**Soft exosuit for the right hip and knee**

**Who and why**
- Rehabilitation clinics and gait labs treat people who walk but lift one leg poorly in swing. Rigid leg frames are too heavy and slow to fit.
- They want a soft wearable exosuit, fitted to each wearer, to start trials this season.
- Volume: 5 a year.

**What it must do**
- Help the right hip and knee to bend in walking, with at least 2 N m at the peak on each.
- Hinder either joint by less than 1 N m when not helping, standing included.
- Follow the hip from 15° back to 30° forward at 200°/s, and the knee from 0° to 65° at 400°/s.
- Let the wearer sit on a chair while wearing it.
- Hold 100 N in whatever passes force to the leg.
- Leave both joints free when power fails or the wearer presses stop.
- Run for 4 hours on a charge.

**Limits**
- Mass: 5.5 kg at most.
- Width at the hips: 500 mm at most, over everything.
- Above the waist, nothing more than 90 mm off the back.
- Nothing that touches the wearer above 43 °C.
- Indoor use, with sweat.

**What it must fit**
- First wearer: 1.78 m tall; hip to knee 430 mm, knee to ankle 420 mm; clothed waist 325 mm wide and 235 mm deep.
- The wearer's own shoes, which have a 4 mm removable liner.
- The lab's motion markers, with 16 mm bases, stuck to the skin at 15 places on the legs.
- A therapist walks behind and needs a grip.
- It goes on and comes off in sections, without tools.

**Our means**
- A prototype workshop with sewing, printing, welding, machining, sheet work and electronics. Suppliers cover castings, mouldings, textiles, coatings, circuit boards, springs and catalogue parts.

**Design reasoning**

**Where the 2 N m comes from**

The suit must help in swing and be absent the rest of the time. A motor at the knee would give 2 N m at 400°/s, which is 2 × 7 = 14 W, but its reducer would have to be driven backwards at that speed whenever power fails. A plain rubber band across the front of the hip needs no power, yet it never lets go. Set to come taut at 17° of flexion, and pulling about 2.6 N m at 11° of extension, it still pulls about 2.6 × 17/28 = 1.6 N m in standing. The limit is 1 N m.

So I put a clutch in series with the band. Open, it lets a wire follow the leg. Shut, it holds the wire, the extending joint stretches the band, and the band returns that energy in swing. The hip's clutch is shut below 17° of flexion, the knee's below 32°. Each opens at the angle at which it shut, so no wire is left slack. Force sensors in the insoles time the hip; stretch sensors over the knee switch the knee. In standing both clutches are open.

The wire passes about 102 mm in front of the hip's axis in standing, 94 mm at 11° of extension, and 96 mm behind the straight knee's. Each band is latex, 2 mm thick and doubled. The hip's is 20 mm wide, so 80 mm² pulls. It has about 186 mm free and stretches 51 mm in walking, or 27%. At roughly 0.35 MPa that is 80 × 0.35 = 28 N, and 28 × 0.094 = 2.6 N m at full stretch. The knee's band is shorter and is stretched by about half, to roughly 0.55 MPa. At the hip's width it would pull 80 × 0.55 = 44 N, or 44 × 0.096 = 4.2 N m, twice the help asked. So it is narrowed to 10 mm, but for its loop, which keeps the full 20 mm: a narrow loop would wander sideways in the ring. The loop stretches less and the rest more, to roughly 0.6 MPa. There 40 mm² pulls: 40 × 0.6 = 24 N, and 24 × 0.096 = 2.3 N m.

**Keeping the weight off the leg**

A clutch at each joint would need no sheath. But the clutch alone weighs 0.3 kg, and at the knee it adds 0.3 × 0.43² = 0.055 kg m² to the swinging leg. I put both on the back of a belt and lead the wires through 5 mm Bowden sheaths. On the flanks, units 53 mm tall on a 10 mm belt would make the hips about 454 mm wide in hard metal, just where the hands swing.

Each clutch is a bought power-on brake of 5 N m, since one side stands still. On a wire radius of 16 mm it holds 5/0.016 = 312 N against the 100 N asked. That is at 24 V. With the pack nearly empty at 18 V and the copper 50 °C warmer, the current falls to 0.75/1.2 = 0.63 of that and the torque to about 2 N m, which still holds 122 N. A drum of twice the radius would then leave only 61 N, and weigh more. Three turns in one layer hold 3 × 2π × 16 = 302 mm of wire. Standing, 117 mm are wound; sitting adds 156 mm at the hip, 273 mm in all.

A stretched latex cord in a second groove winds the wire in. It can take in 184 mm and pulls an estimated 2 to 6 N. A fixed cup stands 0.3 mm off the drum's cheeks, so a slack turn can't climb out.

The drum overhangs its two bearings. At 100 N the axle carries 100 × 21.5 = 2,150 N mm at its shoulder, where it is 8 mm outside and 5 mm inside: about 50 MPa. At 2 kN, the end screw's preload adds 2,000/31 = 65 MPa. Stainless 303 yields at about 240 MPa, twice the sum. At the sharp corner, which roughly triples the stress, it may yield locally, and so ductile a steel bears that. So the axle holds, but that screw's torque must be specified. The sheath stop's 12 mm square post sees 100 × 19.5/288 = 7 MPa.

**Anchoring to a soft body**

Knit alone would stretch before the band did. The hip band ends in a ring above the knee, and from there webbing takes over: a tab, a yoke, a strap down each side of the knee, and a sling under the swell of the calf. The knee's sheath ends in a printed saddle behind the thigh. The sheath pushes it down; a polyester stay and suspender hold it up from the waistband at the hip's axis, where their length changes by only 4 mm over a stride. A matching inner pair crosses the seat and would have to give 51 mm at each step, so it is soft elastic and only steadies the saddle. The stays pull 8 mm nearer the thigh than the wire, which keeps the tipping moment to 100 × 8 = 800 N mm.

Wires leave their sheaths at changing angles, so each guide ends in a bell mouth of 12 mm radius that turns through 65°. At 65° of knee the wire leaves at 58°. Past about 72° the band's fitting rests on the rim and the band folds slack; the line doesn't stop the knee.

**Power and the box on the back**

At 22.2 V a coil of 52 Ω draws 9.5 W. The hip's is on for 57% of the stride and the knee's for 75%, so 12.5 W; with the processor and losses I budget 16 W. A 5.2 Ah pack holds 115 Wh, or 7 hours. The box's top already leans about 32 mm off the back. Boards stacked on the 38 mm battery would make it at least 68 mm deep and stand 100 mm off, so they lie below the battery and the box is 46 mm deep. It is aluminium, with ABS sides that let the radio through.

The stop button cuts both coils, and a watchdog drops them if the processor hangs. On the box, behind the shoulders, the wearer couldn't reach the button, so it stands in a housing on the front of the right shoulder strap, and its lead runs over the shoulder. Each coil's lead and the knee sensors' lead has an inline plug. The knee's sheath is 605 mm long, because the way round the seat takes 576 mm on a chair.

**Making five a year**

No mould pays at this number. Webbing is hot-cut, folded round its fittings and box-stitched over one and a half widths. The leg panels are cut flat from elastane knit at 90% of the girth. Drums, hubs and axles are turned; clutch plates and the hip bracket are laser-cut; case and lid are milled. Saddle, sheath blocks, band fittings, the stop button's housing and the clip for the hip coil's lead are sintered nylon, which allows bell-shaped pockets and cheeks without tooling. Brakes, bearings, buckles, rings, zips, battery and processor board are bought.

The trousers are sewn first, and the saddle and both bands are fitted to them. Each clutch unit is built on its mount, with a peelable shim pack to set the 0.2 mm air gap, and bolted through the belt. Box and harness follow, the stop button's housing is sewn to its strap, and the inline plugs are joined last. The insole is 4 mm thick and replaces the shoe's liner. To undress, the bands come off their open rings, the buckles open, the inline plugs part, and the hip coil's lead is drawn out of its clip by hand, one core at a time. One set screw frees a worn band.

**What I can and can't promise**

- 2 N m of help: expected at both joints; to be tested with the real latex and sheath friction.
- Under 1 N m of hindrance: at most 6 N × 0.115 = 0.7 N m from the cord at the hip; to be tested with friction, drum inertia and the knee's straps added. Missed as the knee bends: its straps, as drawn, tighten too much. Missed in stance: the stretched bands pull with 2.6 N m at the hip (about 2.6 × 32/28 = 3 N m at 15° back) and about 2.3 N m at the knee, and a weak knee may buckle. The knee's band must first be tried in an overhead harness; can the clinic accept that? A band that the joint itself stretches can't help with 2 N m and hinder by less than 1 N m, so either the clinic allows this pull in stance or a motor must stretch the bands; the clinic's answer isn't in yet.
- Range: the wires have the travel for hip and knee; to be tested at the knee once its straps cross the axis. Speed: to be tested, since a weak cord must spin the drum up.
- Sitting: the wires have the travel. The saddle lies 64 to 118 mm above the knee's axis and about 30 mm proud, so the wearer must sit forward on a deep chair; to be tested.
- 100 N: the brake, axle and sheath stop hold it. The saddle's outer bar has an estimated 20 MPa in its root's notch. The rest of the path, with the bar, stitching, buckles, swaged ends, band fittings and clamps, is to be tested.
- Free without power: met at the hip; a leaf spring opens each clutch. On stop: met there too; the button is within reach on the front of a shoulder strap, and cuts both coils. Missed at the knee in both cases, until its straps are led across the axis.
- 4 hours: met for the pack, at 7. Each insole's 1.1 Wh cell allows 0.28 W; to be tested.
- Mass: met, at 4.9 kg of the 5.5 allowed.
- Width: met, about 455 mm of 500 with the D-rings swung out. Off the back: met by the box, just under 80 mm of 90, and by the clutch units, at about 10 + 53 = 63 mm. The hip coil's lead would loop out to about 90 mm; a clip on the belt, through which it slides, holds it to about 60 mm, to be tested on the wearer.
- 43 °C: to be tested. Foam, 4 mm thick, covers the steel plate behind each coil.
- Sweat: the clutch units are open and unsealed, and need a splash cover, which isn't drawn; to be tested.
- Markers: met at fourteen of the fifteen 18 mm openings. Missed at one behind the right thigh, until the knee's sheath is drawn clear of it. The outer suspender's loose tail would hang over the same one if it were 53 mm longer; as cut, it ends 7 mm above the marker's ring.
- Grip: a 46 mm webbing handle is sewn to the belt; its strength is to be tested.
- On and off without tools: met.
- Fit and volume: the sizes are cut for the first wearer, and nothing needs a mould for five a year.

Two trade-offs go too far. The knee's sheath loops about 130 mm behind the seat and can catch. A stretch-cloth cover from belt to saddle must close it in and draw it inward, clear of the markers behind the thigh; its cut has to be worked out, and its give in sitting tested. The straps beside the knee pass in front of its axis, the outer by some 25 mm and the inner by some 50 mm, so they tighten as it bends; knit and flesh must give that length. At 65° that is 1.13 × 25 = 28 mm and 1.13 × 50 = 57 mm, too much within 1 N m, so both must be led across the axis itself. A marker on the inside of the thigh, just above the knee, bars the inner one's way there, and a way round it has to be worked out.

The model that follows has neither this cover, nor the clutch units' splash cover, nor the straps' new way yet. All three hold up its release, and so do the knee band's trial in the harness and the clinic's answer on the pull in stance. A start of trials this season isn't shown: this work has to be scheduled first.

design.py (build123d, millimetres) builds the pieces and their assembly, and ends with product, the parts list, where each made piece names the folder of its shop programs. Its other words: bodies: what moves as one, the first standing still; joins: how the copies of a body hold; joints: a tree, each at 0 in the pose drawn; springs: their two ends; cables: drawn only; order: each copy with the way it comes from, and how far; show: about six seconds of the product at work; slings: cloth or cord fast to two bodies; bends: pressed aside as the other moves; yearly: how many are made in a year; spec: the ratings, loads, sizes and flows of such a product; drives: what moves each axis; balances: it walks, flies, swims or balances; tolerances: datums, sizes and fits that matter, by piece. Part 1 of 4:

FILE: design.py
"""Soft quasi-passive exosuit for the right hip and knee: two electromagnetic clutches, two Bowden lines, two rubber bands."""
import math
from bisect import bisect
from collections import namedtuple
from functools import cache

from build123d import *


LEFT, RIGHT = 1, -1  # the wearer faces -y
FRONT, BACK = 0, 1

# Wearer. A row of a form: station, x from, x to, y from, y to, y of the widest line, fullness.
LEG_LEAN, HEEL_Y = 6, 104
ANKLE_S, KNEE_S, HIP_S = 75, 495, 925
ANKLE_X, KNEE_X, HIP_X = 147, 121, 85
HIP_RANGE, KNEE_RANGE, ANKLE_RANGE = [-15, 30], [0, 65], [-20, 15]  # in walking
HIP_BALL, KNEE_BALL, ANKLE_BALL, BALL_PLAY, CALF_TOP_S = 40, 32, 37, 0.2, 368
TOE_OUT, SOLE_T, WAIST_SPLIT_Z = 9, 22, 975
LEG_ROWS = [(110, 108, 186, -45, 43, 0, 2.1), (175, 105, 188, -42, 51, 0, 2.1), (240, 97, 192, -42, 60, 0, 2.1),
            (310, 79, 195, -46, 69, 0, 2.1), (375, 73, 196, -49, 75, 0, 2.1), (430, 69, 192, -52, 73, 0, 2.1),
            (480, 62, 183, -59, 68, 0, 2.1), (530, 53, 178, -71, 68, 0, 2.1), (580, 43, 177, -81, 73, 0, 2.1),
            (630, 30, 178, -89, 79, 0, 2.1), (680, 6, 180, -97, 83, 0, 2.1), (750, -38, 185, -108, 88, 0, 2.2),
            (815, -84, 185, -116, 101, 0, 2.2), (870, -126, 178, -118, 109, 0, 2.3), (930, -158, 164, -113, 104, 0, 2.3)]
TORSO_ROWS = [(860, -190, 190, -122, 138, 0, 2.4), (912, -181, 181, -121, 132, 0, 2.4), (950, -163, 163, -120, 114, -4, 2.2),
              (1000, -163, 163, -121, 113, -4, 2.2), (1070, -160, 160, -120, 106, -4, 2.2), (1130, -151, 151, -119, 99, -6, 2.2),
              (1200, -155, 155, -117, 102, -4, 2.25), (1280, -160, 160, -111, 115, 4, 2.5), (1350, -164, 164, -97, 123, 12, 2.6),
              (1410, -178, 178, -76, 119, 18, 2.6), (1448, -170, 170, -58, 100, 20, 2.6), (1473, -134, 134, -47, 78, 14, 2.5),
              (1490, -92, 92, -45, 64, 8, 2.2), (1504, -68, 68, -48, 56, 4, 2)]
SLEEVE_ROWS = [(1280, 166, 256, 2, 108, 55, 2), (1365, 146, 240, -22, 96, 37, 2), (1425, 122, 215, -26, 82, 28, 2), (1456, 108, 168, -4, 52, 24, 2)]
ARM_ROWS = [(835, 116, 132, 196, 216, 206, 2), (852, 110, 140, 184, 228, 206, 2), (885, 112, 150, 174, 232, 203, 2), (925, 120, 160, 168, 222, 195, 2), (965, 130, 172, 160, 208, 184, 2),
            (1060, 148, 212, 116, 188, 152, 2), (1140, 174, 246, 78, 158, 118, 2), (1200, 176, 250, 46, 128, 87, 2), (1280, 172, 250, 10, 100, 55, 2)]
HEAD, HEAD_AT, HEAD_NOD, HAIR_T, NECK_R, NECK_Z = (76, 92, 122), (0, -34, 1652), -16, 5, 50, 1494  # half sizes
SHOE_ROWS = [(0, -54, 54, -218, 66, -105, 2.7), (22, -55, 55, -221, 67, -105, 2.7), (38, -52, 52, -210, 66, -95, 2.6), (52, -48, 48, -165, 64, -60, 2.5),
             (68, -44, 44, -112, 59, -25, 2.4), (86, -41, 41, -66, 50, -5, 2.2)]

# Trousers: stations of the seams along the leg
CLOTH_T = 1
HEM_S, SHIN_TOP_S, THIGH_TOP_S, WAIST_S, SHIRT_HEM_S = 112, 430, 790, 925, 886
KNEE_TOP_S = {FRONT: 497, BACK: 548}  # seams
CENTRE_SEAM = 0.1
SEAM, KNIT_EASE = 10, 0.9  # the seam allowance, and the share of the wearer's girth to which the knit is cut
MARKER_HOLE, MARKER_T = 18, 0.5
RINGS = {"thigh": (45, MARKER_HOLE, 78), "shin": (45, MARKER_HOLE, 52), "small": (22, 12, 58)}  # outside, hole, radius of the leg
SMALL_RINGS = [(347, -78), (283, -77)]
MARKERS = {(RIGHT, "thigh"): [(635, 33), (528, 62), (698, -133), (636, -135)], (RIGHT, "shin"): [(173, 51), (163, -158)],
           (LEFT, "thigh"): [(607, -38), (540, -45), (555, 18), (603, 61), (524, 64)], (LEFT, "shin"): [(285, -30), (215, -38), (334, 64), (252, 64)]}
ZIP_W, ZIP_L, ZIP_SPLIT_S = 14, 800, 568  # the seam that a zip closes is 796 long
ZIP_RUN = [(HEM_S + 1, 104), (190, 109), (246, 111), (300, 112), (357, 113), (405, 111), (448, 109), (490, 104), (530, 101), (ZIP_SPLIT_S, 100),
           (620, 101), (675, 103), (725, 102), (770, 100), (815, 100), (855, 100), (905, 100)]
THIGH_STRAP_S, SHIN_STRAP_S, HEM_STRAP_S = 568, 212, 123
FLY_W, FLY_L = 25, 44  # the hook-and-loop closure of the waistband
FLY_ZIP_W, FLY_ZIP_S = 12, (795, 892)
SENSOR_W, SENSOR_RUNS = 12, [((470, -40), (398, -52)), ((484, -18), (393, -18)), ((482, 7), (397, 12))]
SENSOR_TAB = (18, 15, 0.5)  # half of it lies under a sensor's end
PATCH_W, PATCHES = 50, {RIGHT: (358, 22, 62), LEFT: (376, -50, -10)}  # station, and from what angle to what angle

# Webbing and its fittings
SLIM, NARROW, MEDIUM, WIDE, BELT_W = 15, 20, 25, 38, 44
THIN, THICK = 1, 1.5
BAR_D, SLOT_PLAY = 3, 1
LAP, LAP_GAP, CUFF_TAIL = 1.5, 0.5, 45  # a sewn end lies flat on its strap for so many widths; a cuff's free end, to pull it tight by
BUCKLE = {SLIM: (38, 7), NARROW: (44, 8), MEDIUM: (56, 9), WIDE: (68, 11)}  # length, height
JAM_REACH = 7  # how far the jamming bar stands beyond a buckle's adjustable end
LOCK_BAR, BELT_BAR, RING_BAR, RING_WIRE = 7, 9, 7, 4
RING_TIP = 90  # degrees by which the free end of a band ring's open bar is turned in, to a throat of 1.7
DEE_WIRE, DEE_REACH, DEE_BAR, DEE_SWING = 6, 42, 12, {RIGHT: 115, LEFT: 160}

# Belt: the pad's inner face runs along these lines (degrees round from the front, distance from the middle)
BELT_LINES = [(180, 117), (165, 124), (140, 143), (115, 158), (90, 164), (62, 160), (40, 145), (20, 125), (0, 113)]
BELT_RADII = [120, 50, 70, 70, 32, 32, 60, 90]
BELT_Z = [1020, 1020, 1012, 1003, 995, 989, 985, 982]
PAD_Z, PAD_H = [1028, 1020, 1011, 1002, 995, 989], [134, 108, 94, 84, 78, 76]
PAD_PAST, PAD_CORNER = 16, 9
PAD_T, STIFFENER_T, COVER_T = 8, 1.5, 0.5  # layers
SHELL_T = STIFFENER_T + COVER_T
HANDLE_W, HANDLE_T, PIPING_D = 46, 3, 4
TAIL_LOOP_W, TAIL_LOOP_X, TACK_PITCH = 12, -32, 8
UNIT_SPACING = 185

# Clutch unit: z runs out from the belt, +x toward the spine, the line leaves toward -y
FLANGE_D, FLANGE_T, FLANGE_PCD, FLANGE_HOLE, COIL_D, COIL_L, CLUTCH_BORE = 80, 2.5, 72, 5, 63, 18, 35
COIL_OHMS = 52
AIR_GAP, ARMATURE_T, LEAF_T, ARMATURE_PCD = 0.2, 3.2, 0.6, 46
RIVET_D, RIVET_H, RELIEF_D = 5.5, 1.2, 7  # the rivet heads on the leaf's back, and their holes in the hub
MOUNT_D, MOUNT_T, PILOT_H, MOUNT_BOLT_Y, CHANNEL_SPAN, CHANNEL_DEEP = 80, 8, 6, 31, BELT_W + 1, 2
SPIGOT_PLAY, AXLE_PLAY, AXLE_SINK = 0.025, 0.015, 11.4  # play on the radius
FRAME_T, FRAME_HALF, FRAME_EDGE, FRAME_TIP, FRAME_R, LIGHTEN_D, LIGHTEN_Y = 3, 90, 36, -3, 42, 30, 53
NOTCH_W, NOTCH_DEEP = 6, 4  # the frame goes on over the coil's leads
AXLE_FOOT_D, AXLE_COLLAR_D, AXLE_STEP_D, AXLE_FOOT_L, AXLE_COLLAR_L = 10, 14, 10.4, 5.5, 2
SHIM_T, AXLE_PAST = 0.5, 3  # the axle stands past its bearings and centres the keeper, which clamps any pack of shims from 0 to 1.2
BEARING_D, BEARING_BORE, BEARING_W, LIP_D, LIP_L = 16, 8, 5, 14, 4  # 688 bearings on either side of the hub's lip
BEARING_SEAT = 15.985  # H6 on this size is M6 on 16, which leaves the bearings their play
SPACER_BORE, DRUM_BORE = 8.1, 11
HUB_D, HUB_T, BOSS_D, BOSS_L = 56, 5, 28, 13
DRUM_D, DRUM_CHEEK, DRUM_PCD = 34, 1, 22
GROOVE_ROOTS, GROOVE_WS, SPIGOT_L, SPIGOT_CLEAR, DRUM_SINK = (30.8, 28.8), (6, 6.5), 2, 1, 6.8  # for the wire, then for the recall cord
ANCHOR_HOLE, ANCHOR_SINK, ANCHOR_IN, ANCHOR_ANGLE = 2.4, 3.5, 1.8, 60  # from beside a cheek, 3 turns of wire lie in one layer
WELL_D, WELL_R, WELL_DEEP = 6, 9.5, 12.5  # takes the wire's sleeve and the cord's knot
# The keeper stands 0.3 off the drum's cheeks and 1.9 off the floor of the wire's groove: a slack turn can neither pass a cheek nor cross its neighbour.
KEEPER_D, KEEPER_BORE, KEEPER_T, KEEPER_CLEAR, KEEPER_HOLE, KEEPER_SOCKET = 37, 34.6, 2, 0.5, 5.5, 4.5
KEEPER_SLOT, KEEPER_SLOT_ANGLE, KEEPER_WINDOW = 8, 28, 7
STOP_Y, STOP_W, STOP_T, STOP_FOOT, STOP_FOOT_T, STOP_PITCH = 83, 12, 12, 34, 6, 26
PULLEY_D, PULLEY_ROOT, PULLEY_W, PULLEY_CORE, POST_L, POST_FLATS = 16, 11, 5, (4, 7, 6), 30, 7
BACKING_W, BACKING_T, BACKING_HOLE, BACKING_SINK = 18, 4, 4.5, 9.2
LINE_NEWTONS = 100  # what an engaged line holds
WIRE_D, SHEATH_D, SLEEVE_D, SLEEVE_L = 1.2, 5, 3.4, 4  # 7 x 19 stainless rope, on a drum of 25 diameters, in a lined sheath
SOCKET_D = SHEATH_D + 0.1  # adjuster and wire guide are the sheath's ferrules, and are crimped on it
# The recall cord is solid latex, 2.5 thick and knotted at both ends; it is drawn as stretched. Its span, from the drum round a pulley and back, is 275 long.
# It is stretched 1.4 times with the band unhooked and the fitting drawn up to its guide, 2.6 times standing and 2.8 times at full hip extension, and pulls 2 to 6 N.
RECALL_D, KNOT_D, RECALL_RISE = 1.6, 5, 9
# Degrees of wire, and of recall cord, on a drum when the wearer stands. The cord can take in 184 of wire: the hip's line gives 156 in sitting, and 172 unhooked.
WOUND = (420, 660)
COIL_Z = MOUNT_T
FRAME_Z = COIL_Z + FLANGE_T
ARMATURE_Z = COIL_Z + COIL_L + AIR_GAP
HUB_Z = ARMATURE_Z + ARMATURE_T + LEAF_T
DRUM_Z = HUB_Z + HUB_T
DRUM_L = 3 * DRUM_CHEEK + sum(GROOVE_WS)
BEARING_TOP = DRUM_Z - SPIGOT_L - SPIGOT_CLEAR
BEARING_ZS = (BEARING_TOP - 2 * BEARING_W - LIP_L, BEARING_TOP - BEARING_W)
AXLE_Z = MOUNT_T + PILOT_H
GROOVE_ZS = (DRUM_CHEEK + GROOVE_WS[0] / 2, DRUM_L - DRUM_CHEEK - GROOVE_WS[1] / 2)
ANCHOR_ZS = [z + wide / 2 - ANCHOR_IN for z, wide in zip(GROOVE_ZS, GROOVE_WS)]
KEEPER_RIM = DRUM_Z + KEEPER_CLEAR - BEARING_TOP
KEEPER_H = KEEPER_RIM + DRUM_L + KEEPER_T
LINE_Z = DRUM_Z + GROOVE_ZS[0]
WIRE_R, RECALL_R, PULLEY_R = (GROOVE_ROOTS[0] + WIRE_D) / 2, (GROOVE_ROOTS[1] + RECALL_D) / 2, (PULLEY_ROOT + RECALL_D) / 2
POST_AT = Vector(RECALL_R + PULLEY_R, STOP_Y, FRAME_Z + FRAME_T)
PULLEY_AT = POST_AT + (0, 0, POST_L + PULLEY_CORE[2] / 2)
STOP_H = LINE_Z - FRAME_Z - FRAME_T
STOP_TOP = STOP_H + RECALL_RISE + 4

# Sheath anchors, fittings and bands
BRACKET_T, BRACKET_H, BRACKET_A, BRACKET_B, BRACKET_BEND, BRACKET_R, BRACKET_TILT = 3, 44, 38, 42, 18, 5, 7
BRACKET_BOLTS = [(-26, -12), (-14, 12)]
HIP_BLOCK, HIP_SCREW_X, HIP_SCREW_Y, HIP_WIRE_X = (36, 40, 5), 13, 12, 6.5  # each half
THIGH_BLOCK, THIGH_SCREW_XS, THIGH_SCREW_Y = (46, 30, 8), (9, 18), 10  # the inner screws stand clear of the bell
HIP_SCREW_SUNK, PRINT_PLAY = 1, 0.2
GUIDE_D, GUIDE_L, GUIDE_NECK_D, GUIDE_NECK, GUIDE_BORE, SOCKET_L = 7, 20, 5, (2, 6), 2.5, 12
THROAT_D, THROAT_L, BELL_R, BELL_ANGLE = 4, 0.6, 12, 65  # the bell mouth by which a wire leaves its guide
BELL_SUNK = 9.5  # how deep the knee's bell lies in its block
RIM_R = (GUIDE_D - THROAT_D) / 4
SLEEVE_NUT_D, SLEEVE_NUT_L, SLEEVE_NUT_HOLE, WAVE_T = 5, 3, 5.2, 0.5  # M4 sleeve nuts, flat on the wearer's side
STITCH_HOLE = 2.5  # where webbing is sewn to a hard plastic
SADDLE_S, SADDLE_ANGLE, SADDLE_R, SADDLE_T, SADDLE_W, SADDLE_H, SADDLE_RISE = 586, 187, 86, 3, 92, 54, 20
STAY_BAR_X, STAY_BAR_Y, STAY_BAR_Z = {"outer": 13, "inner": -15}, 26, 12
STAY_BAR_D, STAY_SPLAY, STAY_CHEEK = 6, {"outer": 2, "inner": -26}, 3
STAY_DIP = 6  # degrees, from the bar toward the thigh
STUD_XS, STUD_D, STUD_H, GUARD_ROOT = (12, 19), 3, 3, 5.5  # the guard straps hang on studs under the thigh block
FITTING_W, FITTING_T, FITTING_L, FITTING_GAP, FITTING_PIN, PIN_HOLE = 30, 12, 22, 21, 4, 3.97
EYE_X, EYE_D, EYE_T, EYE_L = -12, 7, 1.2, 12  # the wire's eye terminal, and where its screw stands in a fitting
CLAMP_X, CLAMP_L, CLAMP_W, CLAMP_SLOT, CLAMP_WALL, CLAMP_BOSS, SHOE_T = 24, 15, 28, 23, 2.5, 6, 2
CLAMP_SCREW_L, DOG_D, DOG_L = 8, 4, 1.5
BAND_W, BAND_T, BAND_STRETCH, BAND_SQUEEZED = 20, 2, 60, 0.8  # two legs of latex pull about 30 N at 50 mm
BAND_WIDTHS = {"hip": BAND_W, "knee": 10}  # the knee's is stretched by about half, and would pull twice too hard at the hip's width; in its ring it keeps that width
BAND_TAB = (10, 25, 28)  # a pull tab at each ring: bonded length, free length, angle
HIP_RING, HIP_PIN = (556, -15), (778, -38, 13)  # station, angle, lift
# At 65 degrees of knee, 15 of bare wire are left, and leave the bell at 58 degrees. Past 72 (stairs, a chair) the fitting rests on the rim, and the band folds slack.
KNEE_RING, KNEE_PIN, KNEE_SLANT = (250, 180), (398, 180, 22), 3
SHUT_BELOW = {"hip": 17, "knee": 32}  # degrees of flexion under which a line's clutch is shut

# Backpack: z runs out from the back plate, y upward
PACK_AT, PACK_LEAN = (0, 134, 1328), 8
PLATE_T, STEM_W, YOKE_W, YOKE_Y, PLATE_TOP, BAR_TOP, BAR_FOOT = 3, 72, 110, -45, 96, -140, -180
WING_X, WING_R, WING_BEND, WING_L, WING_BOLTS = 52, 60, 28, 50, [(26, -151), (26, -168)]
BAR_HOLE, BAR_HOLE_AT = 3, (47, -146)
WING_TAB_W, WING_TAB_ENDS, SIDE_STRAP_Y = 16, (-176, -120), -136
SHOULDER_W, SHOULDER_T = 58, 5
BACK_PAD, BACK_PAD_Y = (70, 130, 8), -112
CASE_W, CASE_L, CASE_H, CASE_R, LID_Z, LID_EDGE = 120, 200, 46, 2, 31, 1.5
WALL_T, POCKET_R, POST_X, POST_Y = 3, 5.5, 46.5, 88
EDGE_BREAK = 0.3  # on the cut edges of case and lid
PANEL_T, PANEL_L = 2, 186
LID_SCREW, LID_SINK, LID_THREAD, LID_DRILLED = (51.5, 92.5), 6.8, 7, 10
LID_POCKET, LIP, LIP_H = (112.6, 170), (115.6, 175.6), 2
CASE_BOLTS = [(-14, 87), (14, 87), (-26, -88), (26, -88)]
CLINCH_HOLE, STANDOFF_HOLE = 5.4, 4.2  # self-clinching M4 nuts and M3 standoffs
BATTERY, BATTERY_Y, BATTERY_PAD, BATTERY_STOP = (111, 68, 38), 38, (80, 50, 3), (80, 8, 10)
BOARD_Y, CAPE, CAPE_R, CAPE_HOLES, PCB_T = -40, (104, 76), 3, (94, 66), 1.6
PROCESSOR, PROCESSOR_Z, CAPE_Z = (86.4, 54.6), 8, 22  # BeagleBone outline; its mated headers and its supply jack stand 11 high
PROCESSOR_HOLES = [(-28.6, -24.1), (-28.6, 24.1), (37.5, -21), (37.5, 21)]
HEADER_X, HEADER_Y, HEADER_PINS, HEADER_PITCH = 4.4, 24.1, 23, 2.54
BUTTON_X, PORT_Z, BUTTON_HOLE = 10.5, 22, 8.2
HOUSING, HOUSING_FLANGE, HOUSING_Z, HOUSING_PLAY = (24, 19, 17), (30, 26, 2.5), 1432, 0.15  # the stop button's: outside, bore, height; it lies on the load lifter
CLIP, CLIP_BORE, CLIP_GAP = (9, 24, 2), (3.8, 4.5), 1.3  # for the hip coil's lead: the bore's diameter and height, and the gap by which a core is pressed in
BUSHING_XS, BUSHING_HOLE, LEAD_D, JACK_X = (-14, 0, 14), 8, 3, -32
CORE_D, PLUG_L = 1.5, 36
SOCKETS = {"J1": (-18, 32.5), "J2": (-32, 32.5), "J3": (32, 32.5), "J4": (BUSHING_XS[2], -34), "J5": (BUSHING_XS[1], -34), "J6": (BUSHING_XS[0], -34), "J7": (JACK_X, -34), "J8": (46, 14)}
# Only the two coils, whose pins are alike, share a kind of plug. A two-core lead takes the outer ways of its plug, so a smaller one cannot reach both.
PLUG_PITCH = {"XH": 2.5, "PH": 2}  # the JST series
PLUGS = {"J1": ("XH", 2), "J2": ("XH", 3), "J3": ("XH", 4), "J4": ("PH", 2), "J5": ("PH", 2), "J6": ("PH", 5), "J7": ("PH", 4), "J8": ("PH", 3)}  # series and ways

# Insoles
INSOLE_OUTLINE = [(-27, 58, 22), (27, 58, 22), (30, -30, 120), (47, -125, 90), (28, -208, 30), (-36, -208, 30), (-47, -125, 90), (-26, -45, 70)]
INSOLE_SKIN, INSOLE_CORE = 1.5, 1  # 4 in all, like the shoe's own liner, whose place it takes; nothing hard lies under the foot
FSR_D, FSR_T, FSR_AT = 25.4, 0.5, [(0, 26), (21, -122), (-10, -182), (-21, -128)]
TAIL_T, TAIL_Y, TAIL_PITCH, CHANNEL_W = 0.3, -54, 7, 4  # the sensors' flat tails leave side by side at the arch, and go up inside the shoe
RADIO, RADIO_Z = (26, 40, 8), 77  # the radio module is laced onto the shoe's tongue

sind = lambda a: math.sin(math.radians(a))
cosd = lambda a: math.cos(math.radians(a))
tand = lambda a: math.tan(math.radians(a))
X, Y, Z = Vector(1, 0, 0), Vector(0, 1, 0), Vector(0, 0, 1)
LOW = (Align.CENTER, Align.CENTER, Align.MIN)
HIGH = (Align.CENTER, Align.CENTER, Align.MAX)
LEG = Location((0, HEEL_Y, 0), (LEG_LEAN, 0, 0))
PACK = Plane(PACK_AT, x_dir=-X, z_dir=(0, cosd(PACK_LEAN), -sind(PACK_LEAN)))


# ---------------------------------------------------------------- body forms
def sided(rows, side):
    return rows if side == LEFT else [(r[0], -r[2], -r[1], *r[3:]) for r in rows]


def row_at(rows, s):
    """The row at station s, on a curve that passes through the rows and never overshoots them."""
    k = min(max(bisect([r[0] for r in rows], s) - 1, 0), len(rows) - 2)
    rate = lambda i: [(q - p) / (rows[i + 1][0] - rows[i][0]) for p, q in zip(rows[i], rows[i + 1])]
    slope = lambda i: [2 * p * q / (p + q) if p * q > 0 else 0 for p, q in zip(rate(max(i - 1, 0)), rate(min(i, len(rows) - 2)))]
    h = rows[k + 1][0] - rows[k][0]
    t = (s - rows[k][0]) / h
    return [(1 + 2 * t) * (1 - t) ** 2 * a + t * (1 - t) ** 2 * h * p + t * t * (3 - 2 * t) * b + t * t * (t - 1) * h * q
            for a, b, p, q in zip(rows[k], rows[k + 1], slope(k), slope(k + 1))]


def skin(rows, s, angle, lift=0.0):
    """The point at station s, so many degrees round from the front (90: toward +x), lifted off the form."""
    _, x0, x1, y0, y1, mid, n = row_at(rows, s)
    u, v = sind(angle), -cosd(angle)
    r = (abs(u) ** n + abs(v) ** n) ** (-1 / n)
    point = Vector((x0 + x1) / 2 + (x1 - x0) / 2 * r * u, mid + r * v * (y1 - mid if v > 0 else mid - y0), s)
    return point + facing(rows, s, angle) * lift if lift else point


def facing(rows, s, angle):
    """The outward normal of the form."""
    return (skin(rows, s, angle + 0.5) - skin(rows, s, angle - 0.5)).cross(skin(rows, s + 1, angle) - skin(rows, s - 1, angle)).normalized()


def seat_on(rows, s, angle, heading, lift=0.0):
    """A plane that touches the form; its x points so many degrees up from the way round."""
    up = facing(rows, s, angle)
    level = Z.cross(up).normalized()
    return Plane(skin(rows, s, angle, lift), x_dir=level * cosd(heading) + up.cross(level) * sind(heading), z_dir=up)


def girth(rows, s, angles, lift=0.0):
    """Points of the form's section at s, grown by lift."""
    level = lambda n: Vector(n.X, n.Y) / (1 - n.Z ** 2)
    return [skin(rows, s, a) + level(facing(rows, s, a)) * lift if lift else skin(rows, s, a) for a in angles]


def stations(s0, s1, step):
    count = max(round((s1 - s0) / step), 3)
    return [s0 + (s1 - s0) * k / count for k in range(count + 1)]


def form(rows, s0=None, s1=None, lift=0.0, step=20):
    """The solid form, lofted between two stations."""
    ring = lambda s: Edge.make_spline(girth(rows, s, range(180, 540, 15), lift), periodic=True, parameters=list(range(25)))
    return Solid.make_loft([Wire([ring(s)]) for s in stations(rows[0][0] if s0 is None else s0, s1 or rows[-1][0], step)])


def half_form(rows, s0, s1, back, outer, inner=None):
    """The front or back half of a form: solid, or as a skin between two lifts."""
    angles = range(180 * back - 90, 180 * back + 91, 10)
    curve = lambda points: Edge.make_spline(points, parameters=list(range(len(points))))

    def section(s):
        a = girth(rows, s, angles, outer)
        if inner is None:
            return Wire([curve(a), Edge.make_line(a[-1], a[0])])
        b = girth(rows, s, angles, inner)
        return Wire([curve(a), Edge.make_line(a[-1], b[-1]), curve(b[::-1]), Edge.make_line(b[0], a[0])])
    return Solid.make_loft([section(s) for s in stations(s0, s1, 20)])


# ---------------------------------------------------------------- webbing
# A corner of a strap's run. up: the way its face looks from there on; axis and radius: those of a fold that a bar or a seam sets.
Stop = namedtuple("Stop", "at up width radius axis", defaults=(None, None, None, None))
Rib = namedtuple("Rib", "at across up half flat flat_across")  # a straight line across a strap, in space and in the flat
Fold = namedtuple("Fold", "flat flat_across half angle radius")


def slant(axis, way):
    return axis.dot(way) / axis.cross(way).length


def point(plane, x, y=0, z=0):
    return plane.from_local_coords((x, y, z))


def lying(rows, places, lift, thick):
    """The stops of a strap that touches a form at the places (station, angle, and a lift or width of its own)."""
    places = [(*p, *(lift, None)[len(p) - 2:]) for p in places]
    touch = lambda s, a, up: skin(rows, s, a, up + thick / 2)
    stops = [Stop(touch(*places[0][:3]), facing(rows, *places[0][:2]), places[0][3])]
    for a, b in zip(places, places[1:]):
        middle = [(p + q) / 2 for p, q in zip(a[:3], b[:3])]
        up, chord = facing(rows, *middle[:2]), (touch(*a[:3]) + touch(*b[:3])) / 2
        stops.append(Stop(chord + up * 2 * (touch(*middle) - chord).dot(up), facing(rows, *b[:2]), b[3]))
    return stops + [Stop(touch(*places[-1][:3]), stops[-1].up, places[-1][3])]


def looped(seat, bar, thick, lead=14, back=16, bar_d=BAR_D, height=None, tail=False):
    """The stops of a strap's end that comes in under the bar at x = bar, wraps it and lies back on itself."""
    way, radius = math.copysign(1, bar), (bar_d + thick) / 2
    height = height or thick + bar_d / 2
    drop = 0 if tail else math.degrees(math.atan((2 * radius - thick - LAP_GAP) / back))
    top, turn = height + radius * tand(45 + drop / 2), bar - way * radius
    reach = back + radius if tail else (top - height + radius - thick - LAP_GAP) / tand(drop)
    return [Stop(point(seat, bar + way * lead, 0, height - radius), seat.z_dir),
            Stop(point(seat, turn, 0, height - radius), seat.x_dir, None, radius, seat.y_dir),
            Stop(point(seat, turn, 0, top), seat.z_dir, None, radius, seat.y_dir),
            Stop(point(seat, turn + way * reach, 0, top - reach * tand(drop)), seat.z_dir)]


def backward(stops):
    """The same run from its other end. A strap is laid from the fitting that squares it."""
    return [stop._replace(up=before.up) for stop, before in zip(stops[::-1], stops[-2::-1] + stops[:1])]


def turned_down(at, along, down, out, thick):
    """Two stops that fold a strap over at 45 degrees, from along to down; out is the side that the fold lies on."""
    radius, axis = 1.6 * thick, (along + down).normalized()
    return [Stop(at, out, None, radius, axis), Stop(at + (out + axis) * 2 * radius, out, None, radius, axis)]


def fold_lines(stops, width):
    """Flat webbing only bends, about straight lines: gives that line at each stop, and the way each leg's face looks."""
    legs = [b.at - a.at for a, b in zip(stops, stops[1:])]
    ways, widths = [leg.normalized() for leg in legs], [stop.width or width for stop in stops]
    ups = [(stops[0].up - ways[0] * stops[0].up.dot(ways[0])).normalized()]
    axes = [ups[0].cross(ways[0])]
    for k, stop in enumerate(stops[1:-1], 1):
        before, after, across = ways[k - 1], ways[k], ups[-1].cross(ways[k - 1])
        if stop.axis is None:
            squared = 1 if k + 1 == len(legs) or stops[k + 1].axis else 0.7  # the next fold may lean the same way
            choice = [across * cosd(skew) + before * sind(skew) for skew in range(-78, 79)]
            crowding = lambda axis: widths[k] * max(abs(slant(axis, before) - slant(axes[-1], before)) / legs[k - 1].length, abs(slant(axis, after)) / legs[k].length * squared)
            axis = max(choice, key=lambda axis: abs(after.cross(axis).normalized().dot(stop.up.normalized())) - 0.0007 * crowding(axis) ** 2 - max(crowding(axis) - 1.2, 0))
        else:
            axis = (stop.axis - ups[-1] * stop.axis.dot(ups[-1])).normalized()
        axes.append(axis * math.copysign(1, axis.dot(across)))
        ups.append(after.cross(axes[-1]).normalized())
    return axes + [ups[-1].cross(ways[-1])], ups


def lapped(stops, width, thick, length=None):
    """A run that is laid from a loop, with the loop's end drawn on, flat on the strap: far enough for a box stitch, or by that length."""
    axes, ups = fold_lines(stops, width)
    lap, left, k = [stops[0]._replace(axis=axes[1])], length or LAP * width, 3
    while True:
        step = stops[k].at - (ups[k - 1] + ups[k]) * (thick + LAP_GAP) / (1 + ups[k - 1].dot(ups[k])) - lap[-1].at
        if step.length > left - width / 4:
            return [Stop(lap[-1].at + step.normalized() * left, -ups[k - 1]), *lap[::-1], *set_folds(stops, axes)[1:]]
        lap.append(Stop(lap[-1].at + step, None, axis=axes[k]))
        left, k = left - step.length, k + 1


def set_folds(stops, axes):
    return [stop._replace(axis=axis) for stop, axis in zip(stops, axes)]


def reversed_run(stops, width):
    """The same run, with the same folds, laid from its other end."""
    axes, ups = fold_lines(stops, width)
    return [Stop(stops[-1].at, ups[-1]), *set_folds(stops, axes)[-2::-1]]


def hemmed(stops, width, thick, back=16):
    """A tail whose end is turned back and sewn, so that it can't run out of its buckle."""
    (axes, ups), radius, end = fold_lines(stops, width), 1.6 * thick, stops[-1].at
    turn = end - ups[-1] * 2 * radius
    return stops[:-1] + [Stop(at, None, None, radius, axes[-1]) for at in (end, turn)] + [Stop(turn + (stops[-2].at - end).normalized() * back, None)]


def run_of(stops, width, thick, nose=0):
    """Lays webbing along the stops: gives its stretches, each a list of ribs, and its folds."""
    legs = [b.at - a.at for a, b in zip(stops, stops[1:])]
    ways, widths = [leg.normalized() for leg in legs], [stop.width or width for stop in stops]
    axes, ups = fold_lines(stops, width)
    turns = [0, *(math.atan2(-ups[k].dot(axes[k].cross(ups[k - 1])), ups[k].dot(ups[k - 1])) for k in range(1, len(legs))), 0]
    fixed = [nose if k in (0, len(legs)) else stop.radius and stop.radius * abs(math.tan(turns[k] / 2)) for k, stop in enumerate(stops)]

    def room(k, end):
        """How far the fold at one end of leg k may reach along it."""
        free = legs[k].length - max(widths[k: k + 2]) / 2 * abs(slant(axes[k], ways[k]) - slant(axes[k + 1], ways[k])) - 1.3 * thick
        other = 2 * k + 1 - end
        free = free / 2 if fixed[other] is None else free - fixed[other] * math.hypot(1, slant(axes[other], ways[k]))
        return free / math.hypot(1, slant(axes[end], ways[k]))

    last = Rib(stops[0].at, axes[0], ups[0], widths[0] / 2, Vector(), Y)
    stretches, folds = [], []
    for k in range(1, len(stops)):
        in_flat = lambda v: last.flat_across * v.dot(last.across) + last.flat_across.cross(Z) * v.dot(last.across.cross(last.up))
        axis, up, turn = axes[k], ups[k - 1], turns[k]
        if k == len(legs):
            stretches.append([last, Rib(stops[k].at, axis, up, widths[k] / 2, last.flat + in_flat(stops[k].at - last.at), in_flat(axis))])
            break
        back = fixed[k] or min(room(k - 1, k), room(k, k))
        assert back > 0, f"folds cross at stop {k}"
        turn = turn or 1e-7
        radius, ahead, leans = back / abs(math.tan(turn / 2)), axis.cross(up), [slant(axis, way) for way in ways[k - 1: k + 1]]
        sides = [widths[k] + (widths[j] - widths[k]) * back / (stops[j].at - stops[k].at).length for j in (k - 1, k + 1)]
        start = stops[k].at - (ahead + axis * leans[0]) * back
        flat, flat_axis, flat_ahead, ribs = last.flat + in_flat(start - last.at), in_flat(axis), in_flat(ahead), []
        for t in (0, 0.25, 0.5, 0.75, 1):
            drift, lean = back * (leans[0] * (2 * t - t * t) + leans[1] * t * t), leans[0] * (1 - t) + leans[1] * t
            wide = sides[0] * (1 - t) ** 2 + 2 * widths[k] * t * (1 - t) + sides[1] * t * t
            at = start + (ahead * math.sin(abs(turn) * t) + up * math.copysign(1 - math.cos(turn * t), turn)) * radius + axis * drift
            ribs.append(Rib(at, axis, up * math.cos(turn * t) - ahead * math.sin(turn * t), wide / 2 * math.hypot(1, lean),
                            flat + flat_ahead * radius * abs(turn) * t + flat_axis * drift, flat_axis))
        touching = (ribs[0].at - last.at).length < 0.3 * thick
        stretches += [[last, *ribs[1:]]] if touching else [[last, ribs[0]], ribs]
        folds.append(Fold(ribs[2].flat, flat_axis, max(r.half + abs((r.flat - ribs[2].flat).dot(flat_axis)) for r in ribs), math.degrees(turn), radius - thick / 2))
        last = ribs[-1]
    return stretches, folds


def strap(stops, width, thick, holes=(), nose=0):
    """A strap: its section swept from rib to rib, less its holes (plane, width, length) and the corners of its ends."""
    stretches, folds = run_of(stops, width, thick, nose)
    corners = lambda r: [r.at + r.across * r.half * i + r.up * thick / 2 * j for i, j in ((-1, -1), (1, -1), (1, 1), (-1, 1))]
    ends = (stretches[0][0], stretches[-1][-1])
    faces = [Face(Wire.make_polygon(corners(r))) for r in ends]
    for ribs in stretches:
        rails = [Edge.make_spline(list(points), parameters=list(range(len(ribs)))) for points in zip(*map(corners, ribs))]
        faces += [Face.make_surface_from_curves(rails[k - 1], rails[k]) for k in range(4)]
    swept = Solid(Shell(faces))
    cuts = []
    for plane, wide, long in holes:
        with BuildSketch(plane) as hole:
            SlotOverall(long, wide, rotation=90) if long > wide else Circle(wide / 2)
        cuts += hole.faces() if plane == Plane.XY else hole.sketch.faces()
    for rib, way in zip(ends, (1, -1)) if nose else ():
        with BuildSketch(Plane(rib.at, x_dir=rib.across.cross(rib.up) * way, z_dir=rib.up)) as end:
            with Locations((nose / 2 - 1, 0)):
                Rectangle(nose + 2, 2 * rib.half + 12)
            with Locations((2 * nose + 0.2, 0)):
                RectangleRounded(4 * nose, 2 * rib.half + 2, nose + 0.5, mode=Mode.SUBTRACT)
        cuts += end.sketch.faces()
    with BuildPart() as part:
        add(swept, clean=False)
        for face in cuts:
            extrude(face, thick + 1, both=True, mode=Mode.SUBTRACT, clean=False)
    piece = part.part
    piece.layout = (stretches, folds, thick, cuts)
    return piece


def sewn_loop(run, loop, width=NARROW, thick=THIN):
    """A strap whose run ends in a loop that is sewn shut."""
    return strap(lapped(backward(run + loop), width, thick), width, thick)


# ---------------------------------------------------------------- the wearer: a jointed fitting mannequin
UNDER = -CLOTH_T - 0.1


def centre_plane(side, gap):
    """The plane beside the centre seam; its top is that side."""
    return Plane((side * gap, 0, 0), z_dir=(side, 0, 0))


@cache
def hips(lift, s0):
    with BuildPart() as half:
        add(form(LEG_ROWS, s0, WAIST_S, lift))
        split(bisect_by=centre_plane(LEFT, 0))
        mirror(about=Plane.YZ)
        with BuildSketch(Plane.XY.offset(WAIST_S)):
            SlotOverall(2 * HIP_X + 100 + 2 * max(lift, 0), 100 + 2 * max(lift, 0))
        extrude(amount=HIP_BALL + 4 + lift)
    return half.part


def make_wearer_pelvis():
    with BuildPart() as part:
        add(hips(UNDER, HIP_S - HIP_BALL / 2))
        with Locations((HIP_X, 0, HIP_S), (-HIP_X, 0, HIP_S)):
            Sphere(HIP_BALL + BALL_PLAY, mode=Mode.SUBTRACT)
    return part.part


def make_wearer_thigh(side):
    with BuildPart() as part:
        add(form(sided(LEG_ROWS, side), KNEE_TOP_S[FRONT] + 4, THIGH_TOP_S - 45, UNDER))
        split(bisect_by=centre_plane(side, CENTRE_SEAM - UNDER))
        split(bisect_by=Plane((0, -22, KNEE_S), z_dir=(0, -1, 1)))
        with Locations((side * KNEE_X, 0, KNEE_S)):
            Sphere(KNEE_BALL + BALL_PLAY, mode=Mode.SUBTRACT)
        with Locations((side * HIP_X, 0, HIP_S)):
            Sphere(HIP_BALL)
            Cylinder(18, HIP_S - THIGH_TOP_S + 50, align=HIGH)
    return part.part


def make_wearer_shank(side):
    with BuildPart() as part:
        add(form(sided(LEG_ROWS, side), HEM_S, CALF_TOP_S, UNDER))
        add(form(sided(LEG_ROWS, side), HEM_S - 5, HEM_S, 0.5))  # the ankle, on which the hem sits
        split(bisect_by=Plane((0, 0, SHIN_TOP_S - 28), z_dir=(0, -1, -1)))
        with Locations((side * KNEE_X, 0, KNEE_S)):
            Sphere(KNEE_BALL)
            Cylinder(10, KNEE_S - CALF_TOP_S + 20, align=HIGH)
        with Locations((side * ANKLE_X, 0, ANKLE_S)):
            Sphere(ANKLE_BALL)
            Cone(ANKLE_BALL - 8, ANKLE_BALL - 1, HEM_S - ANKLE_S + 1, align=LOW)
    return part.part


def make_wearer_torso():
    with BuildPart() as part:
        add(form(TORSO_ROWS, WAIST_SPLIT_Z, step=9))
        for side in (LEFT, RIGHT):
            add(form(sided(SLEEVE_ROWS, side), step=12))
        with Locations(Location((0, 3, 1474), (13, 0, 0))):  # the collar
            Cone(NECK_R + 25, NECK_R + 7, 47, align=LOW)
        with Locations((0, 0, NECK_Z)):
            Cylinder(NECK_R + 0.5, 60, align=LOW, mode=Mode.SUBTRACT)
    return part.part


def make_wearer_waist():
    with BuildPart() as part:
        add(form(TORSO_ROWS, None, WAIST_SPLIT_Z, step=12))
        split(bisect_by=Plane(LEG).offset(SHIRT_HEM_S))
        add(LEG * hips(6, SHIRT_HEM_S - 10), mode=Mode.SUBTRACT)
    return part.part


def egg(at, sizes, nod=0):
    return Pos(at) * Rot(nod, 0, 0) * Solid.make_sphere(1).transform_geometry(Matrix([[sizes[0], 0, 0, 0], [0, sizes[1], 0, 0], [0, 0, sizes[2], 0]]))


HAIRLINE = Plane(Vector(HEAD_AT) + Z * 16, z_dir=(0, 0.72, 1))


def make_wearer_head():
    middle = Vector(HEAD_AT)
    with BuildPart() as part:
        add(egg(middle, HEAD, HEAD_NOD))
        with Locations((0, 0, NECK_Z)):
            Cylinder(NECK_R, 120, align=LOW)
        add(egg(middle + (0, -88, -22), (15, 19, 29), HEAD_NOD))
        for side in (LEFT, RIGHT):
            add(egg(middle + (side * 75, 8, -22), (8, 15, 27), HEAD_NOD))
        split(bisect_by=HAIRLINE, keep=Keep.BOTTOM)
    return part.part


def make_wearer_hair():
    with BuildPart() as part:
        add(egg(Vector(HEAD_AT), [size + HAIR_T for size in HEAD], HEAD_NOD))
        split(bisect_by=HAIRLINE)
    return part.part


def make_wearer_arm(side):
    with BuildPart() as part:
        add(form(sided(ARM_ROWS, side), step=15))
    return part.part


def foot_place(side):
    ankle = (LEG * Pos(side * ANKLE_X, 0, ANKLE_S)).position
    return Pos(ankle.X, ankle.Y) * Rot(0, 0, side * TOE_OUT)


def make_wearer_foot():
    with BuildPart() as part:
        add(form(SHOE_ROWS, SOLE_T, step=8))
        with Locations((0, 0, ANKLE_S * cosd(LEG_LEAN))):
            Sphere(ANKLE_BALL + BALL_PLAY, mode=Mode.SUBTRACT)
            Cone(ANKLE_BALL - 2, ANKLE_BALL + 12, 20, align=LOW, mode=Mode.SUBTRACT)
    return part.part


def insole_outline():
    with BuildSketch() as sketch:
        with BuildLine():
            FilletPolyline([p[:2] for p in INSOLE_OUTLINE], radius=[p[2] for p in INSOLE_OUTLINE], close=True)
        make_face()
    return sketch.sketch


def make_shoe_sole():
    """With its liner taken out."""
    deep = 2 * INSOLE_SKIN + INSOLE_CORE
    with BuildPart() as part:
        add(form(SHOE_ROWS, 0, SOLE_T))
        with BuildSketch(Plane.XY.offset(SOLE_T - deep)):
            add(insole_outline())
            mirror(about=Plane.YZ)
        extrude(amount=deep, dir=Z, mode=Mode.SUBTRACT)
    return part.part


# ---------------------------------------------------------------- insoles
def make_insole_skin():
    with BuildPart() as part:
        extrude(insole_outline(), INSOLE_SKIN / 2, both=True)
    return part.part


def sensor_tail(k):
    """The way of a force sensor's tail to the edge at the arch. The toe's passes between the two at the ball."""
    at, leaves = Vector(FSR_AT[k]), Vector(INSOLE_OUTLINE[-1][0] - 2.5 * k, TAIL_Y - TAIL_PITCH * k)
    run = [Vector(0, FSR_AT[1][1])] * (at.Y < FSR_AT[3][1]) + [leaves + X * (14 - 3 * k), leaves - X * 6]
    return [at + (run[0] - at).normalized() * (FSR_D / 2 - 1), *run]


def make_insole_core():
    with BuildPart() as part:
        with BuildSketch():
            add(insole_outline())
            for run in map(sensor_tail, range(len(FSR_AT))):
                for a, b in zip(run, run[1:]):
                    SlotCenterPoint((a + b) / 2, a, CHANNEL_W, mode=Mode.SUBTRACT)
        extrude(amount=INSOLE_CORE / 2, both=True)
    return part.part


def make_force_sensor():
    with BuildPart() as part:
        Cylinder(FSR_D / 2, FSR_T)
    return part.part


def make_radio_module():
    with BuildPart() as part:
        with BuildSketch():
            RectangleRounded(*RADIO[:2], 5)
        extrude(amount=RADIO[2])
        fillet(part.edges().group_by(Axis.Z)[-1], 3)
    return part.part


TONGUE = seat_on(SHOE_ROWS, RADIO_Z, 0, 0, 0.2)


# ---------------------------------------------------------------- trousers
def panel_span(zone, back):
    return {"shin": (HEM_S, SHIN_TOP_S), "knee": (SHIN_TOP_S, KNEE_TOP_S[back]), "thigh": (KNEE_TOP_S[back], THIGH_TOP_S), "seat": (THIGH_TOP_S, WAIST_S)}[zone]


def panel_holes(side, zone, back):
    return [seat_on(sided(LEG_ROWS, side), s, a, 0) for s, a in MARKERS.get((side, zone), ()) if (cosd(a) < 0) == back]


def make_panel(side, zone, back):
    """A zone of the knit as it is worn, with its openings for motion markers."""
    # The front and the back of a leg are each one piece from hem to waist, and meet under the zip; drawn in four zones that follow the joints
    with BuildPart() as part:
        add(half_form(sided(LEG_ROWS, side), *panel_span(zone, back), back, 0, -CLOTH_T))
        if zone in ("thigh", "seat"):
            split(bisect_by=centre_plane(side, CENTRE_SEAM * (zone == "thigh")))
        for seat in panel_holes(side, zone, back):
            with Locations(seat):
                Cylinder(MARKER_HOLE / 2, 10, mode=Mode.SUBTRACT)
    return part.part


def across_leg(s, x, back):
    """The y at which the left leg's form passes that x."""
    _, x0, x1, y0, y1, _, n = row_at(LEG_ROWS, s)
    return (y1 if back else y0) * max(1 - ((x0 + x1 - 2 * x) / (x1 - x0)) ** n, 0) ** (1 / n)


def make_gusset():
    """Closes the inside of a thigh above the low crotch. Its top is the allowance of the crotch seam, which joins it to the other."""
    edge = lambda s, back: (across_leg(s, CENTRE_SEAM, back) - (CLOTH_T + 0.2) * (1 if back else -1), s)
    levels = (692, 700, 712, 730, 750, 770, THIGH_TOP_S, THIGH_TOP_S + SEAM)
    with BuildPart() as part:
        with BuildSketch(Plane.YZ):
            Polygon(*[edge(s, BACK) for s in levels], *[edge(s, FRONT) for s in levels[::-1]], align=None)
        extrude(amount=CLOTH_T, dir=X)
    return part.part


def make_marker_ring(zone):
    outside, hole, radius = RINGS[zone]
    with BuildPart() as part:
        with BuildSketch(Plane.XZ):
            with Locations((0, -radius)):
                Circle(radius + MARKER_T)
                Circle(radius, mode=Mode.SUBTRACT)
        extrude(amount=outside, both=True)
        with BuildSketch():
            with BuildLine():  # round when it lies flat
                Spline([(radius * math.sin(outside / 2 * cosd(a) / radius), outside / 2 * sind(a)) for a in range(0, 360, 15)], periodic=True)
            make_face()
            Circle(hole / 2, mode=Mode.SUBTRACT)
        extrude(amount=radius / 2, both=True, mode=Mode.INTERSECT)
    return part.part


def marker_places(side, zone):
    over = lambda s, a: THIN + 0.1 if (side, zone) == (RIGHT, "shin") and cosd(a) < 0 else 0.1
    return [LEG * seat_on(sided(LEG_ROWS, side), s, a, 0, over(s, a)).location for s, a in MARKERS[side, zone]]


# ---------------------------------------------------------------- buckles and rings, all bought
def bars(xs, height, wide, d=BAR_D):
    with BuildPart() as part:
        with BuildSketch(Plane.XZ):
            with Locations([(x, height) for x in xs]):
                Circle(d / 2)
        extrude(amount=wide / 2 + 1, both=True)
    return part.part


def buckle_bar(width):
    return BUCKLE[width][0] / 2 - BAR_D


def make_buckle(width):
    """A side-release buckle, shut. The strap at -x is set by hand, and jams under the outer bar."""
    (long, high), wide, thick = BUCKLE[width], width + SLOT_PLAY, THICK if width == WIDE else THIN
    rods = bars((-buckle_bar(width), buckle_bar(width)), thick + BAR_D / 2, wide)
    with BuildPart() as part:
        with BuildSketch():
            with Locations((-JAM_REACH / 2, 0)):
                RectangleRounded(long + JAM_REACH, wide + 7, 3)
        extrude(amount=high)
        chamfer(part.edges().group_by(Axis.Z)[-1], 1.5)
        with BuildSketch():
            with Locations((-long / 2, 0), (long / 2, 0)):
                Rectangle(17, wide)
            with Locations((0, wide / 2 + 5), (0, -wide / 2 - 5)):
                Ellipse(long / 6, 6)
        extrude(amount=high, mode=Mode.SUBTRACT)
        with BuildSketch(Plane.XY.offset(2)):
            RectangleRounded(long / 3 + 2, wide + 4, 3)
        extrude(amount=high - 4)
        with Locations((long / 5, 0, high)):
            Box(0.8, wide + 8, 2, mode=Mode.SUBTRACT)
        with Locations((0, 0, high / 2)):
            Box(long - 21, wide - 12, high - 4, mode=Mode.SUBTRACT)
            Box(long / 2, wide / 3, high, align=HIGH, mode=Mode.SUBTRACT)
        with Locations((2 - long / 2 - JAM_REACH, 0, 2 * thick + BAR_D + 0.2)):
            Box(3, wide + 2, 2, align=LOW)
        add(rods)
    return part.part


def make_ladder_lock(width):
    # A strap that is set by hand is reeved round two bars and jams; it is drawn round one
    wide = width + SLOT_PLAY
    rods = bars((-LOCK_BAR, 0, LOCK_BAR), THIN + BAR_D / 2, wide)
    with BuildPart() as part:
        with BuildSketch():
            with Locations((0, wide / 2 + 1.5), (0, -wide / 2 - 1.5)):
                SlotOverall(28, 3)
        extrude(amount=6)
        add(rods)
    return part.part


def make_belt_buckle():
    wide = BELT_W + SLOT_PLAY
    rods = bars((-BELT_BAR, BELT_BAR), THICK + BAR_D / 2, wide)
    with BuildPart() as part:
        with BuildSketch():
            RectangleRounded(48, wide + 12, 4)
            Rectangle(50, wide, mode=Mode.SUBTRACT)
        extrude(amount=8.5)
        with BuildSketch(Plane.XY.offset(2 * THICK + BAR_D + 0.2)):
            with Locations((-20.5, 0), (0, 0), (20.5, 0)):
                Rectangle(6, wide + 2)
        extrude(amount=2.3)
        add(rods)
    return part.part


def make_band_ring():
    """A G-hook: the webbing is sewn in its closed eye, and the band is drawn off its open bar by hand, through a throat that is narrower than the band is thick."""
    r, half = RING_BAR / 2, BAND_W / 2 + 4.5
    with BuildPart() as part:
        with BuildLine() as path:
            FilletPolyline((RING_BAR, half - r), (RING_BAR, -half), (-RING_BAR, -half), (-RING_BAR, half - r), radius=r)
            CenterArc((r, half - r), r, 0, RING_TIP)
            CenterArc((-r, half - r), r, 0, 180)
            Line((0, half - r), (0, RING_WIRE / 2 + 0.2 - half))
        with BuildSketch(Plane(path.wire() @ 0, z_dir=path.wire() % 0)):
            Circle(RING_WIRE / 2)
        sweep(path=path.wire())
    return part.part


def make_dee_ring():
    half = BELT_W / 2 + 4.4
    with BuildPart() as part:
        with BuildLine() as path:
            FilletPolyline([(0, -half), (DEE_REACH, -half), (DEE_REACH, half), (0, half)], radius=[6, half - 3, half - 3, 6], close=True)
        with BuildSketch(Plane(path.wire() @ 0, z_dir=path.wire() % 0)):
            Circle(DEE_WIRE / 2)
        sweep(path=path.wire())
    return part.part


# ---------------------------------------------------------------- leg webbing, in the frame of the legs
RIGHT_LEG = sided(LEG_ROWS, RIGHT)
OVER = THIN + 0.05  # the lift of a strap that crosses another
THIGH_BUCKLE = seat_on(RIGHT_LEG, THIGH_STRAP_S, -66, 0, OVER)
SHIN_BUCKLE = seat_on(RIGHT_LEG, SHIN_STRAP_S, -68, 0, OVER)
HEM_BUCKLE = seat_on(RIGHT_LEG, HEM_STRAP_S, -118, 0, OVER)

KNEE_BUCKLES = {"outer": seat_on(RIGHT_LEG, 410, -104, 64, OVER), "inner": seat_on(RIGHT_LEG, 410, 90, 112, 0.1)}
# Belt and trousers part by hand: both bands come off their rings, the sensor plug is pulled, and the buckles of thigh strap, suspenders and guard straps are opened.
# The saddle then stays on the knee's sheath with its straps, which keep their settings.
GUARD_BUCKLES = {"outer": seat_on(RIGHT_LEG, 400, -148, 270, 0.1), "inner": seat_on(RIGHT_LEG, 400, 134, 270, 0.1)}
SUSPENDER_BUCKLES = {"outer": seat_on(RIGHT_LEG, 854, -113, 64, OVER + 0.2), "inner": seat_on(RIGHT_LEG, 854, 179, 90, 1)}
RING_LIFT = BAND_T + RING_WIRE / 2
RING_SEATS = {"hip": seat_on(RIGHT_LEG, *HIP_RING, 90, 3 * OVER), "knee": seat_on(RIGHT_LEG, *KNEE_RING, 90 + KNEE_SLANT, 2 * OVER + 0.3)}
SADDLE = seat_on(RIGHT_LEG, SADDLE_S, SADDLE_ANGLE, 0, 2 * OVER + 0.3)


def cuff(seat, s, angle, width, past, dip, raised=()):
    """A strap round the leg. It is sewn round one bar of its buckle, and pulled tight round the other; its tail lies back on it."""
    bar, height, count = buckle_bar(width), THIN + BAR_D / 2, 8
    run = lying(RIGHT_LEG, [(s, angle + past + (360 - 2 * past) * k / count, OVER * (3 if k in raised else 1)) for k in range(count + 1)], 0, THIN)
    toward_leg = lambda way: Plane(seat.location * Pos(way * bar, 0, height) * Rot(0, way * dip, 0) * Pos(-way * bar, 0, -height))
    start, end = (looped(toward_leg(way), way * bar, THIN, 16, 7) for way in (1, -1))
    sewn_end = lapped(backward(start) + run[1:-1] + end, width, THIN)
    return strap(lapped(reversed_run(sewn_end, width), width, THIN, CUFF_TAIL), width, THIN)


def make_thigh_strap():
    return cuff(THIGH_BUCKLE, THIGH_STRAP_S, -66, MEDIUM, 44, 26)


def make_shin_strap():
    return cuff(SHIN_BUCKLE, SHIN_STRAP_S, -68, MEDIUM, 60, 48, raised=(6, 7))  # over the heel stay's lap


def make_hem_strap():
    return cuff(HEM_BUCKLE, HEM_STRAP_S, -118, NARROW, 60, 37)


def make_hem_cuff():
    """Its end lies loose over the zip."""
    places = [(HEM_S + 17, 125 + 39 * k, OVER if k in (0, 8, 9) else 0.2) for k in range(10)]
    return strap(lying(LEG_ROWS, places, 0, THIN), 34, THIN)


WAISTBAND_S = WAIST_S - 17
FLY = Plane((0, skin(LEG_ROWS, WAISTBAND_S, 0, 0.6).Y, WAISTBAND_S), x_dir=X, z_dir=facing(LEG_ROWS, WAISTBAND_S, 0))


def make_waistband():
    """Its left end laps over its right, and closes the ring that the suspenders hang from."""
    half = [(WAISTBAND_S, a, 0.1 if a < 60 or 120 < a < 160 else OVER) for a in (20, 42, 66, 90, 114, 136, 156, 176)]
    lap = lambda way, z: [Stop(point(FLY, way * x, 0, z), FLY.z_dir) for x in (-FLY_L / 2 - 2, FLY_L / 2 + 14)]
    left, right = lying(LEG_ROWS, half, 0, THIN), lying(RIGHT_LEG, [(s, -a, lift) for s, a, lift in half[::-1]], 0, THIN)
    return strap(lap(LEFT, 2.5 * THIN) + left[1:-1] + right[1:-1] + lap(RIGHT, THIN / 2)[::-1], 30, THIN)


def make_fly_tape():
    with BuildPart() as part:
        Box(FLY_L, FLY_W, THIN, align=LOW)
    return part.part


def make_fly_zip():
    """Parts the two fronts under the waistband's lap, so that the trousers pass the hips."""
    return strap([Stop(Vector(0, across_leg(s, FLY_ZIP_W / 2, FRONT) - THIN / 2, s), -Y, axis=X) for s in stations(*FLY_ZIP_S, 25)], FLY_ZIP_W, THIN)


def make_zip(side, upper):
    # One zip parts front and back from the hem to the waistband; drawn in two lengths on whole panels
    run = [(s, side * a) for s, a in ZIP_RUN if s == ZIP_SPLIT_S or (s > ZIP_SPLIT_S) == upper]
    run[0 if upper else -1] = (ZIP_SPLIT_S + (0.3 if upper else -0.3), run[0 if upper else -1][1])
    return strap(lying(sided(LEG_ROWS, side), run, 0.15, THIN), ZIP_W, THIN)


def make_knee_sensor(k):
    """A capacitive strip of silicone and conductive knit that stretches over the kneecap. Its ends are cast onto woven tabs, which take the stitches."""
    (s0, a0), (s1, a1) = SENSOR_RUNS[k]
    return strap(lying(RIGHT_LEG, [(s0 + (s1 - s0) * t / 3, a0 + (a1 - a0) * t / 3) for t in range(4)], SENSOR_TAB[2], THICK), SENSOR_W, THICK)


def make_sensor_tab():
    with BuildPart() as part:
        with BuildSketch():
            RectangleRounded(*SENSOR_TAB[:2], 1.5)
        extrude(amount=SENSOR_TAB[2])
    return part.part


def sensor_tab_place(run, end):
    seat = seat_on(RIGHT_LEG, *run[end], 0)
    along = skin(RIGHT_LEG, *run[0]) - skin(RIGHT_LEG, *run[1])
    return LEG * Plane(seat.origin, x_dir=along - seat.z_dir * along.dot(seat.z_dir), z_dir=seat.z_dir).location


def make_shin_patch(side):
    """Loop tape on the flat of the shin, for a clinic's motion sensor."""
    s, a0, a1 = PATCHES[side]
    return strap(lying(sided(LEG_ROWS, side), [(s, a) for a in stations(a0, a1, 14)], 0, THIN), PATCH_W, THIN)


def make_shin_stay():
    return strap(lying(RIGHT_LEG, [(135, 4), (175, 4), (210, 4), (245, 4)], 0, THIN), NARROW, THIN)


def ring_loop(line):
    return looped(RING_SEATS[line], -RING_BAR, THIN, 15, 8, RING_WIRE, RING_LIFT)


def make_hip_tab():
    """Holds the hip band's ring; its stitching draws it into the knit."""
    return sewn_loop(lying(RIGHT_LEG, [(s, HIP_RING[1] + 1) for s in (500, 514, 528)], -0.2, THIN)[:-1], ring_loop("hip"))


def make_heel_stay():
    return sewn_loop(lying(RIGHT_LEG, [(135, 166), (165, 171), (200, 177), (228, 180)], 0.1, THIN)[:-1], ring_loop("knee"))


def make_knee_strap(which):
    """Leads the hip band's pull from its ring past the knee to a buckle."""
    run = {"outer": [(534, -41), (502, -63, 0.6), (455, -77, 0.6)], "inner": [(532, 12), (502, 33), (462, 61)]}[which]
    return sewn_loop(lying(RIGHT_LEG, run, 0.15, THIN)[:-1], looped(KNEE_BUCKLES[which], buckle_bar(NARROW), THIN, 38, 7))


def make_calf_strap(which):
    """Set by hand at its buckle."""
    run = {"outer": [(243, -164), (285, -153), (325, -139), (360, -126, OVER)], "inner": [(243, 164), (285, 141), (325, 122), (360, 108)]}[which]
    return strap(backward(lying(RIGHT_LEG, run, 0.1, THIN)[:-1] + looped(KNEE_BUCKLES[which], -buckle_bar(NARROW), THIN, 14, CUFF_TAIL, tail=True)), NARROW, THIN)


def make_knee_yoke():
    """Ties the hip tab, through its lap, to both knee straps, so that the band's pull passes through no knit."""
    return strap(lying(RIGHT_LEG, [(517, -61), (517, -37), (517, -13, 3 * OVER), (517, 11), (517, 35)], OVER + 0.2, THIN), NARROW, THIN)


def make_calf_yoke():
    """Closes both calf straps to a sling under the calf."""
    return strap(lying(RIGHT_LEG, [(256, a) for a in (144, 167, 190, 213)], OVER + 0.25, THIN), NARROW, THIN)


def make_waist_tab(which):
    """The outer tab slants forward, and is sewn to the waistband on the hip's axis."""
    run = {"outer": [(WAIST_S - 5, -93), (WAIST_S - 40, -104)], "inner": [(WAIST_S - 3, 179), (WAIST_S - 30, 179)]}[which]
    return sewn_loop(lying(RIGHT_LEG, run, 2 * OVER - 0.2, THIN)[:-1], looped(SUSPENDER_BUCKLES[which], buckle_bar(NARROW), THIN, 18, 7))


def make_calf_tab():
    return sewn_loop([Stop(Vector(buckle_bar(SLIM) + 36, 0, THIN / 2), Z)], looped(Plane.XY, buckle_bar(SLIM), THIN, 28, 7), SLIM)


def stay_bar(which):
    """On the saddle: y lies along the bar, and x along the stay."""
    return Pos(STAY_BAR_X[which], STAY_BAR_Y, STAY_BAR_Z) * Rot(0, 0, 90 - STAY_SPLAY[which])
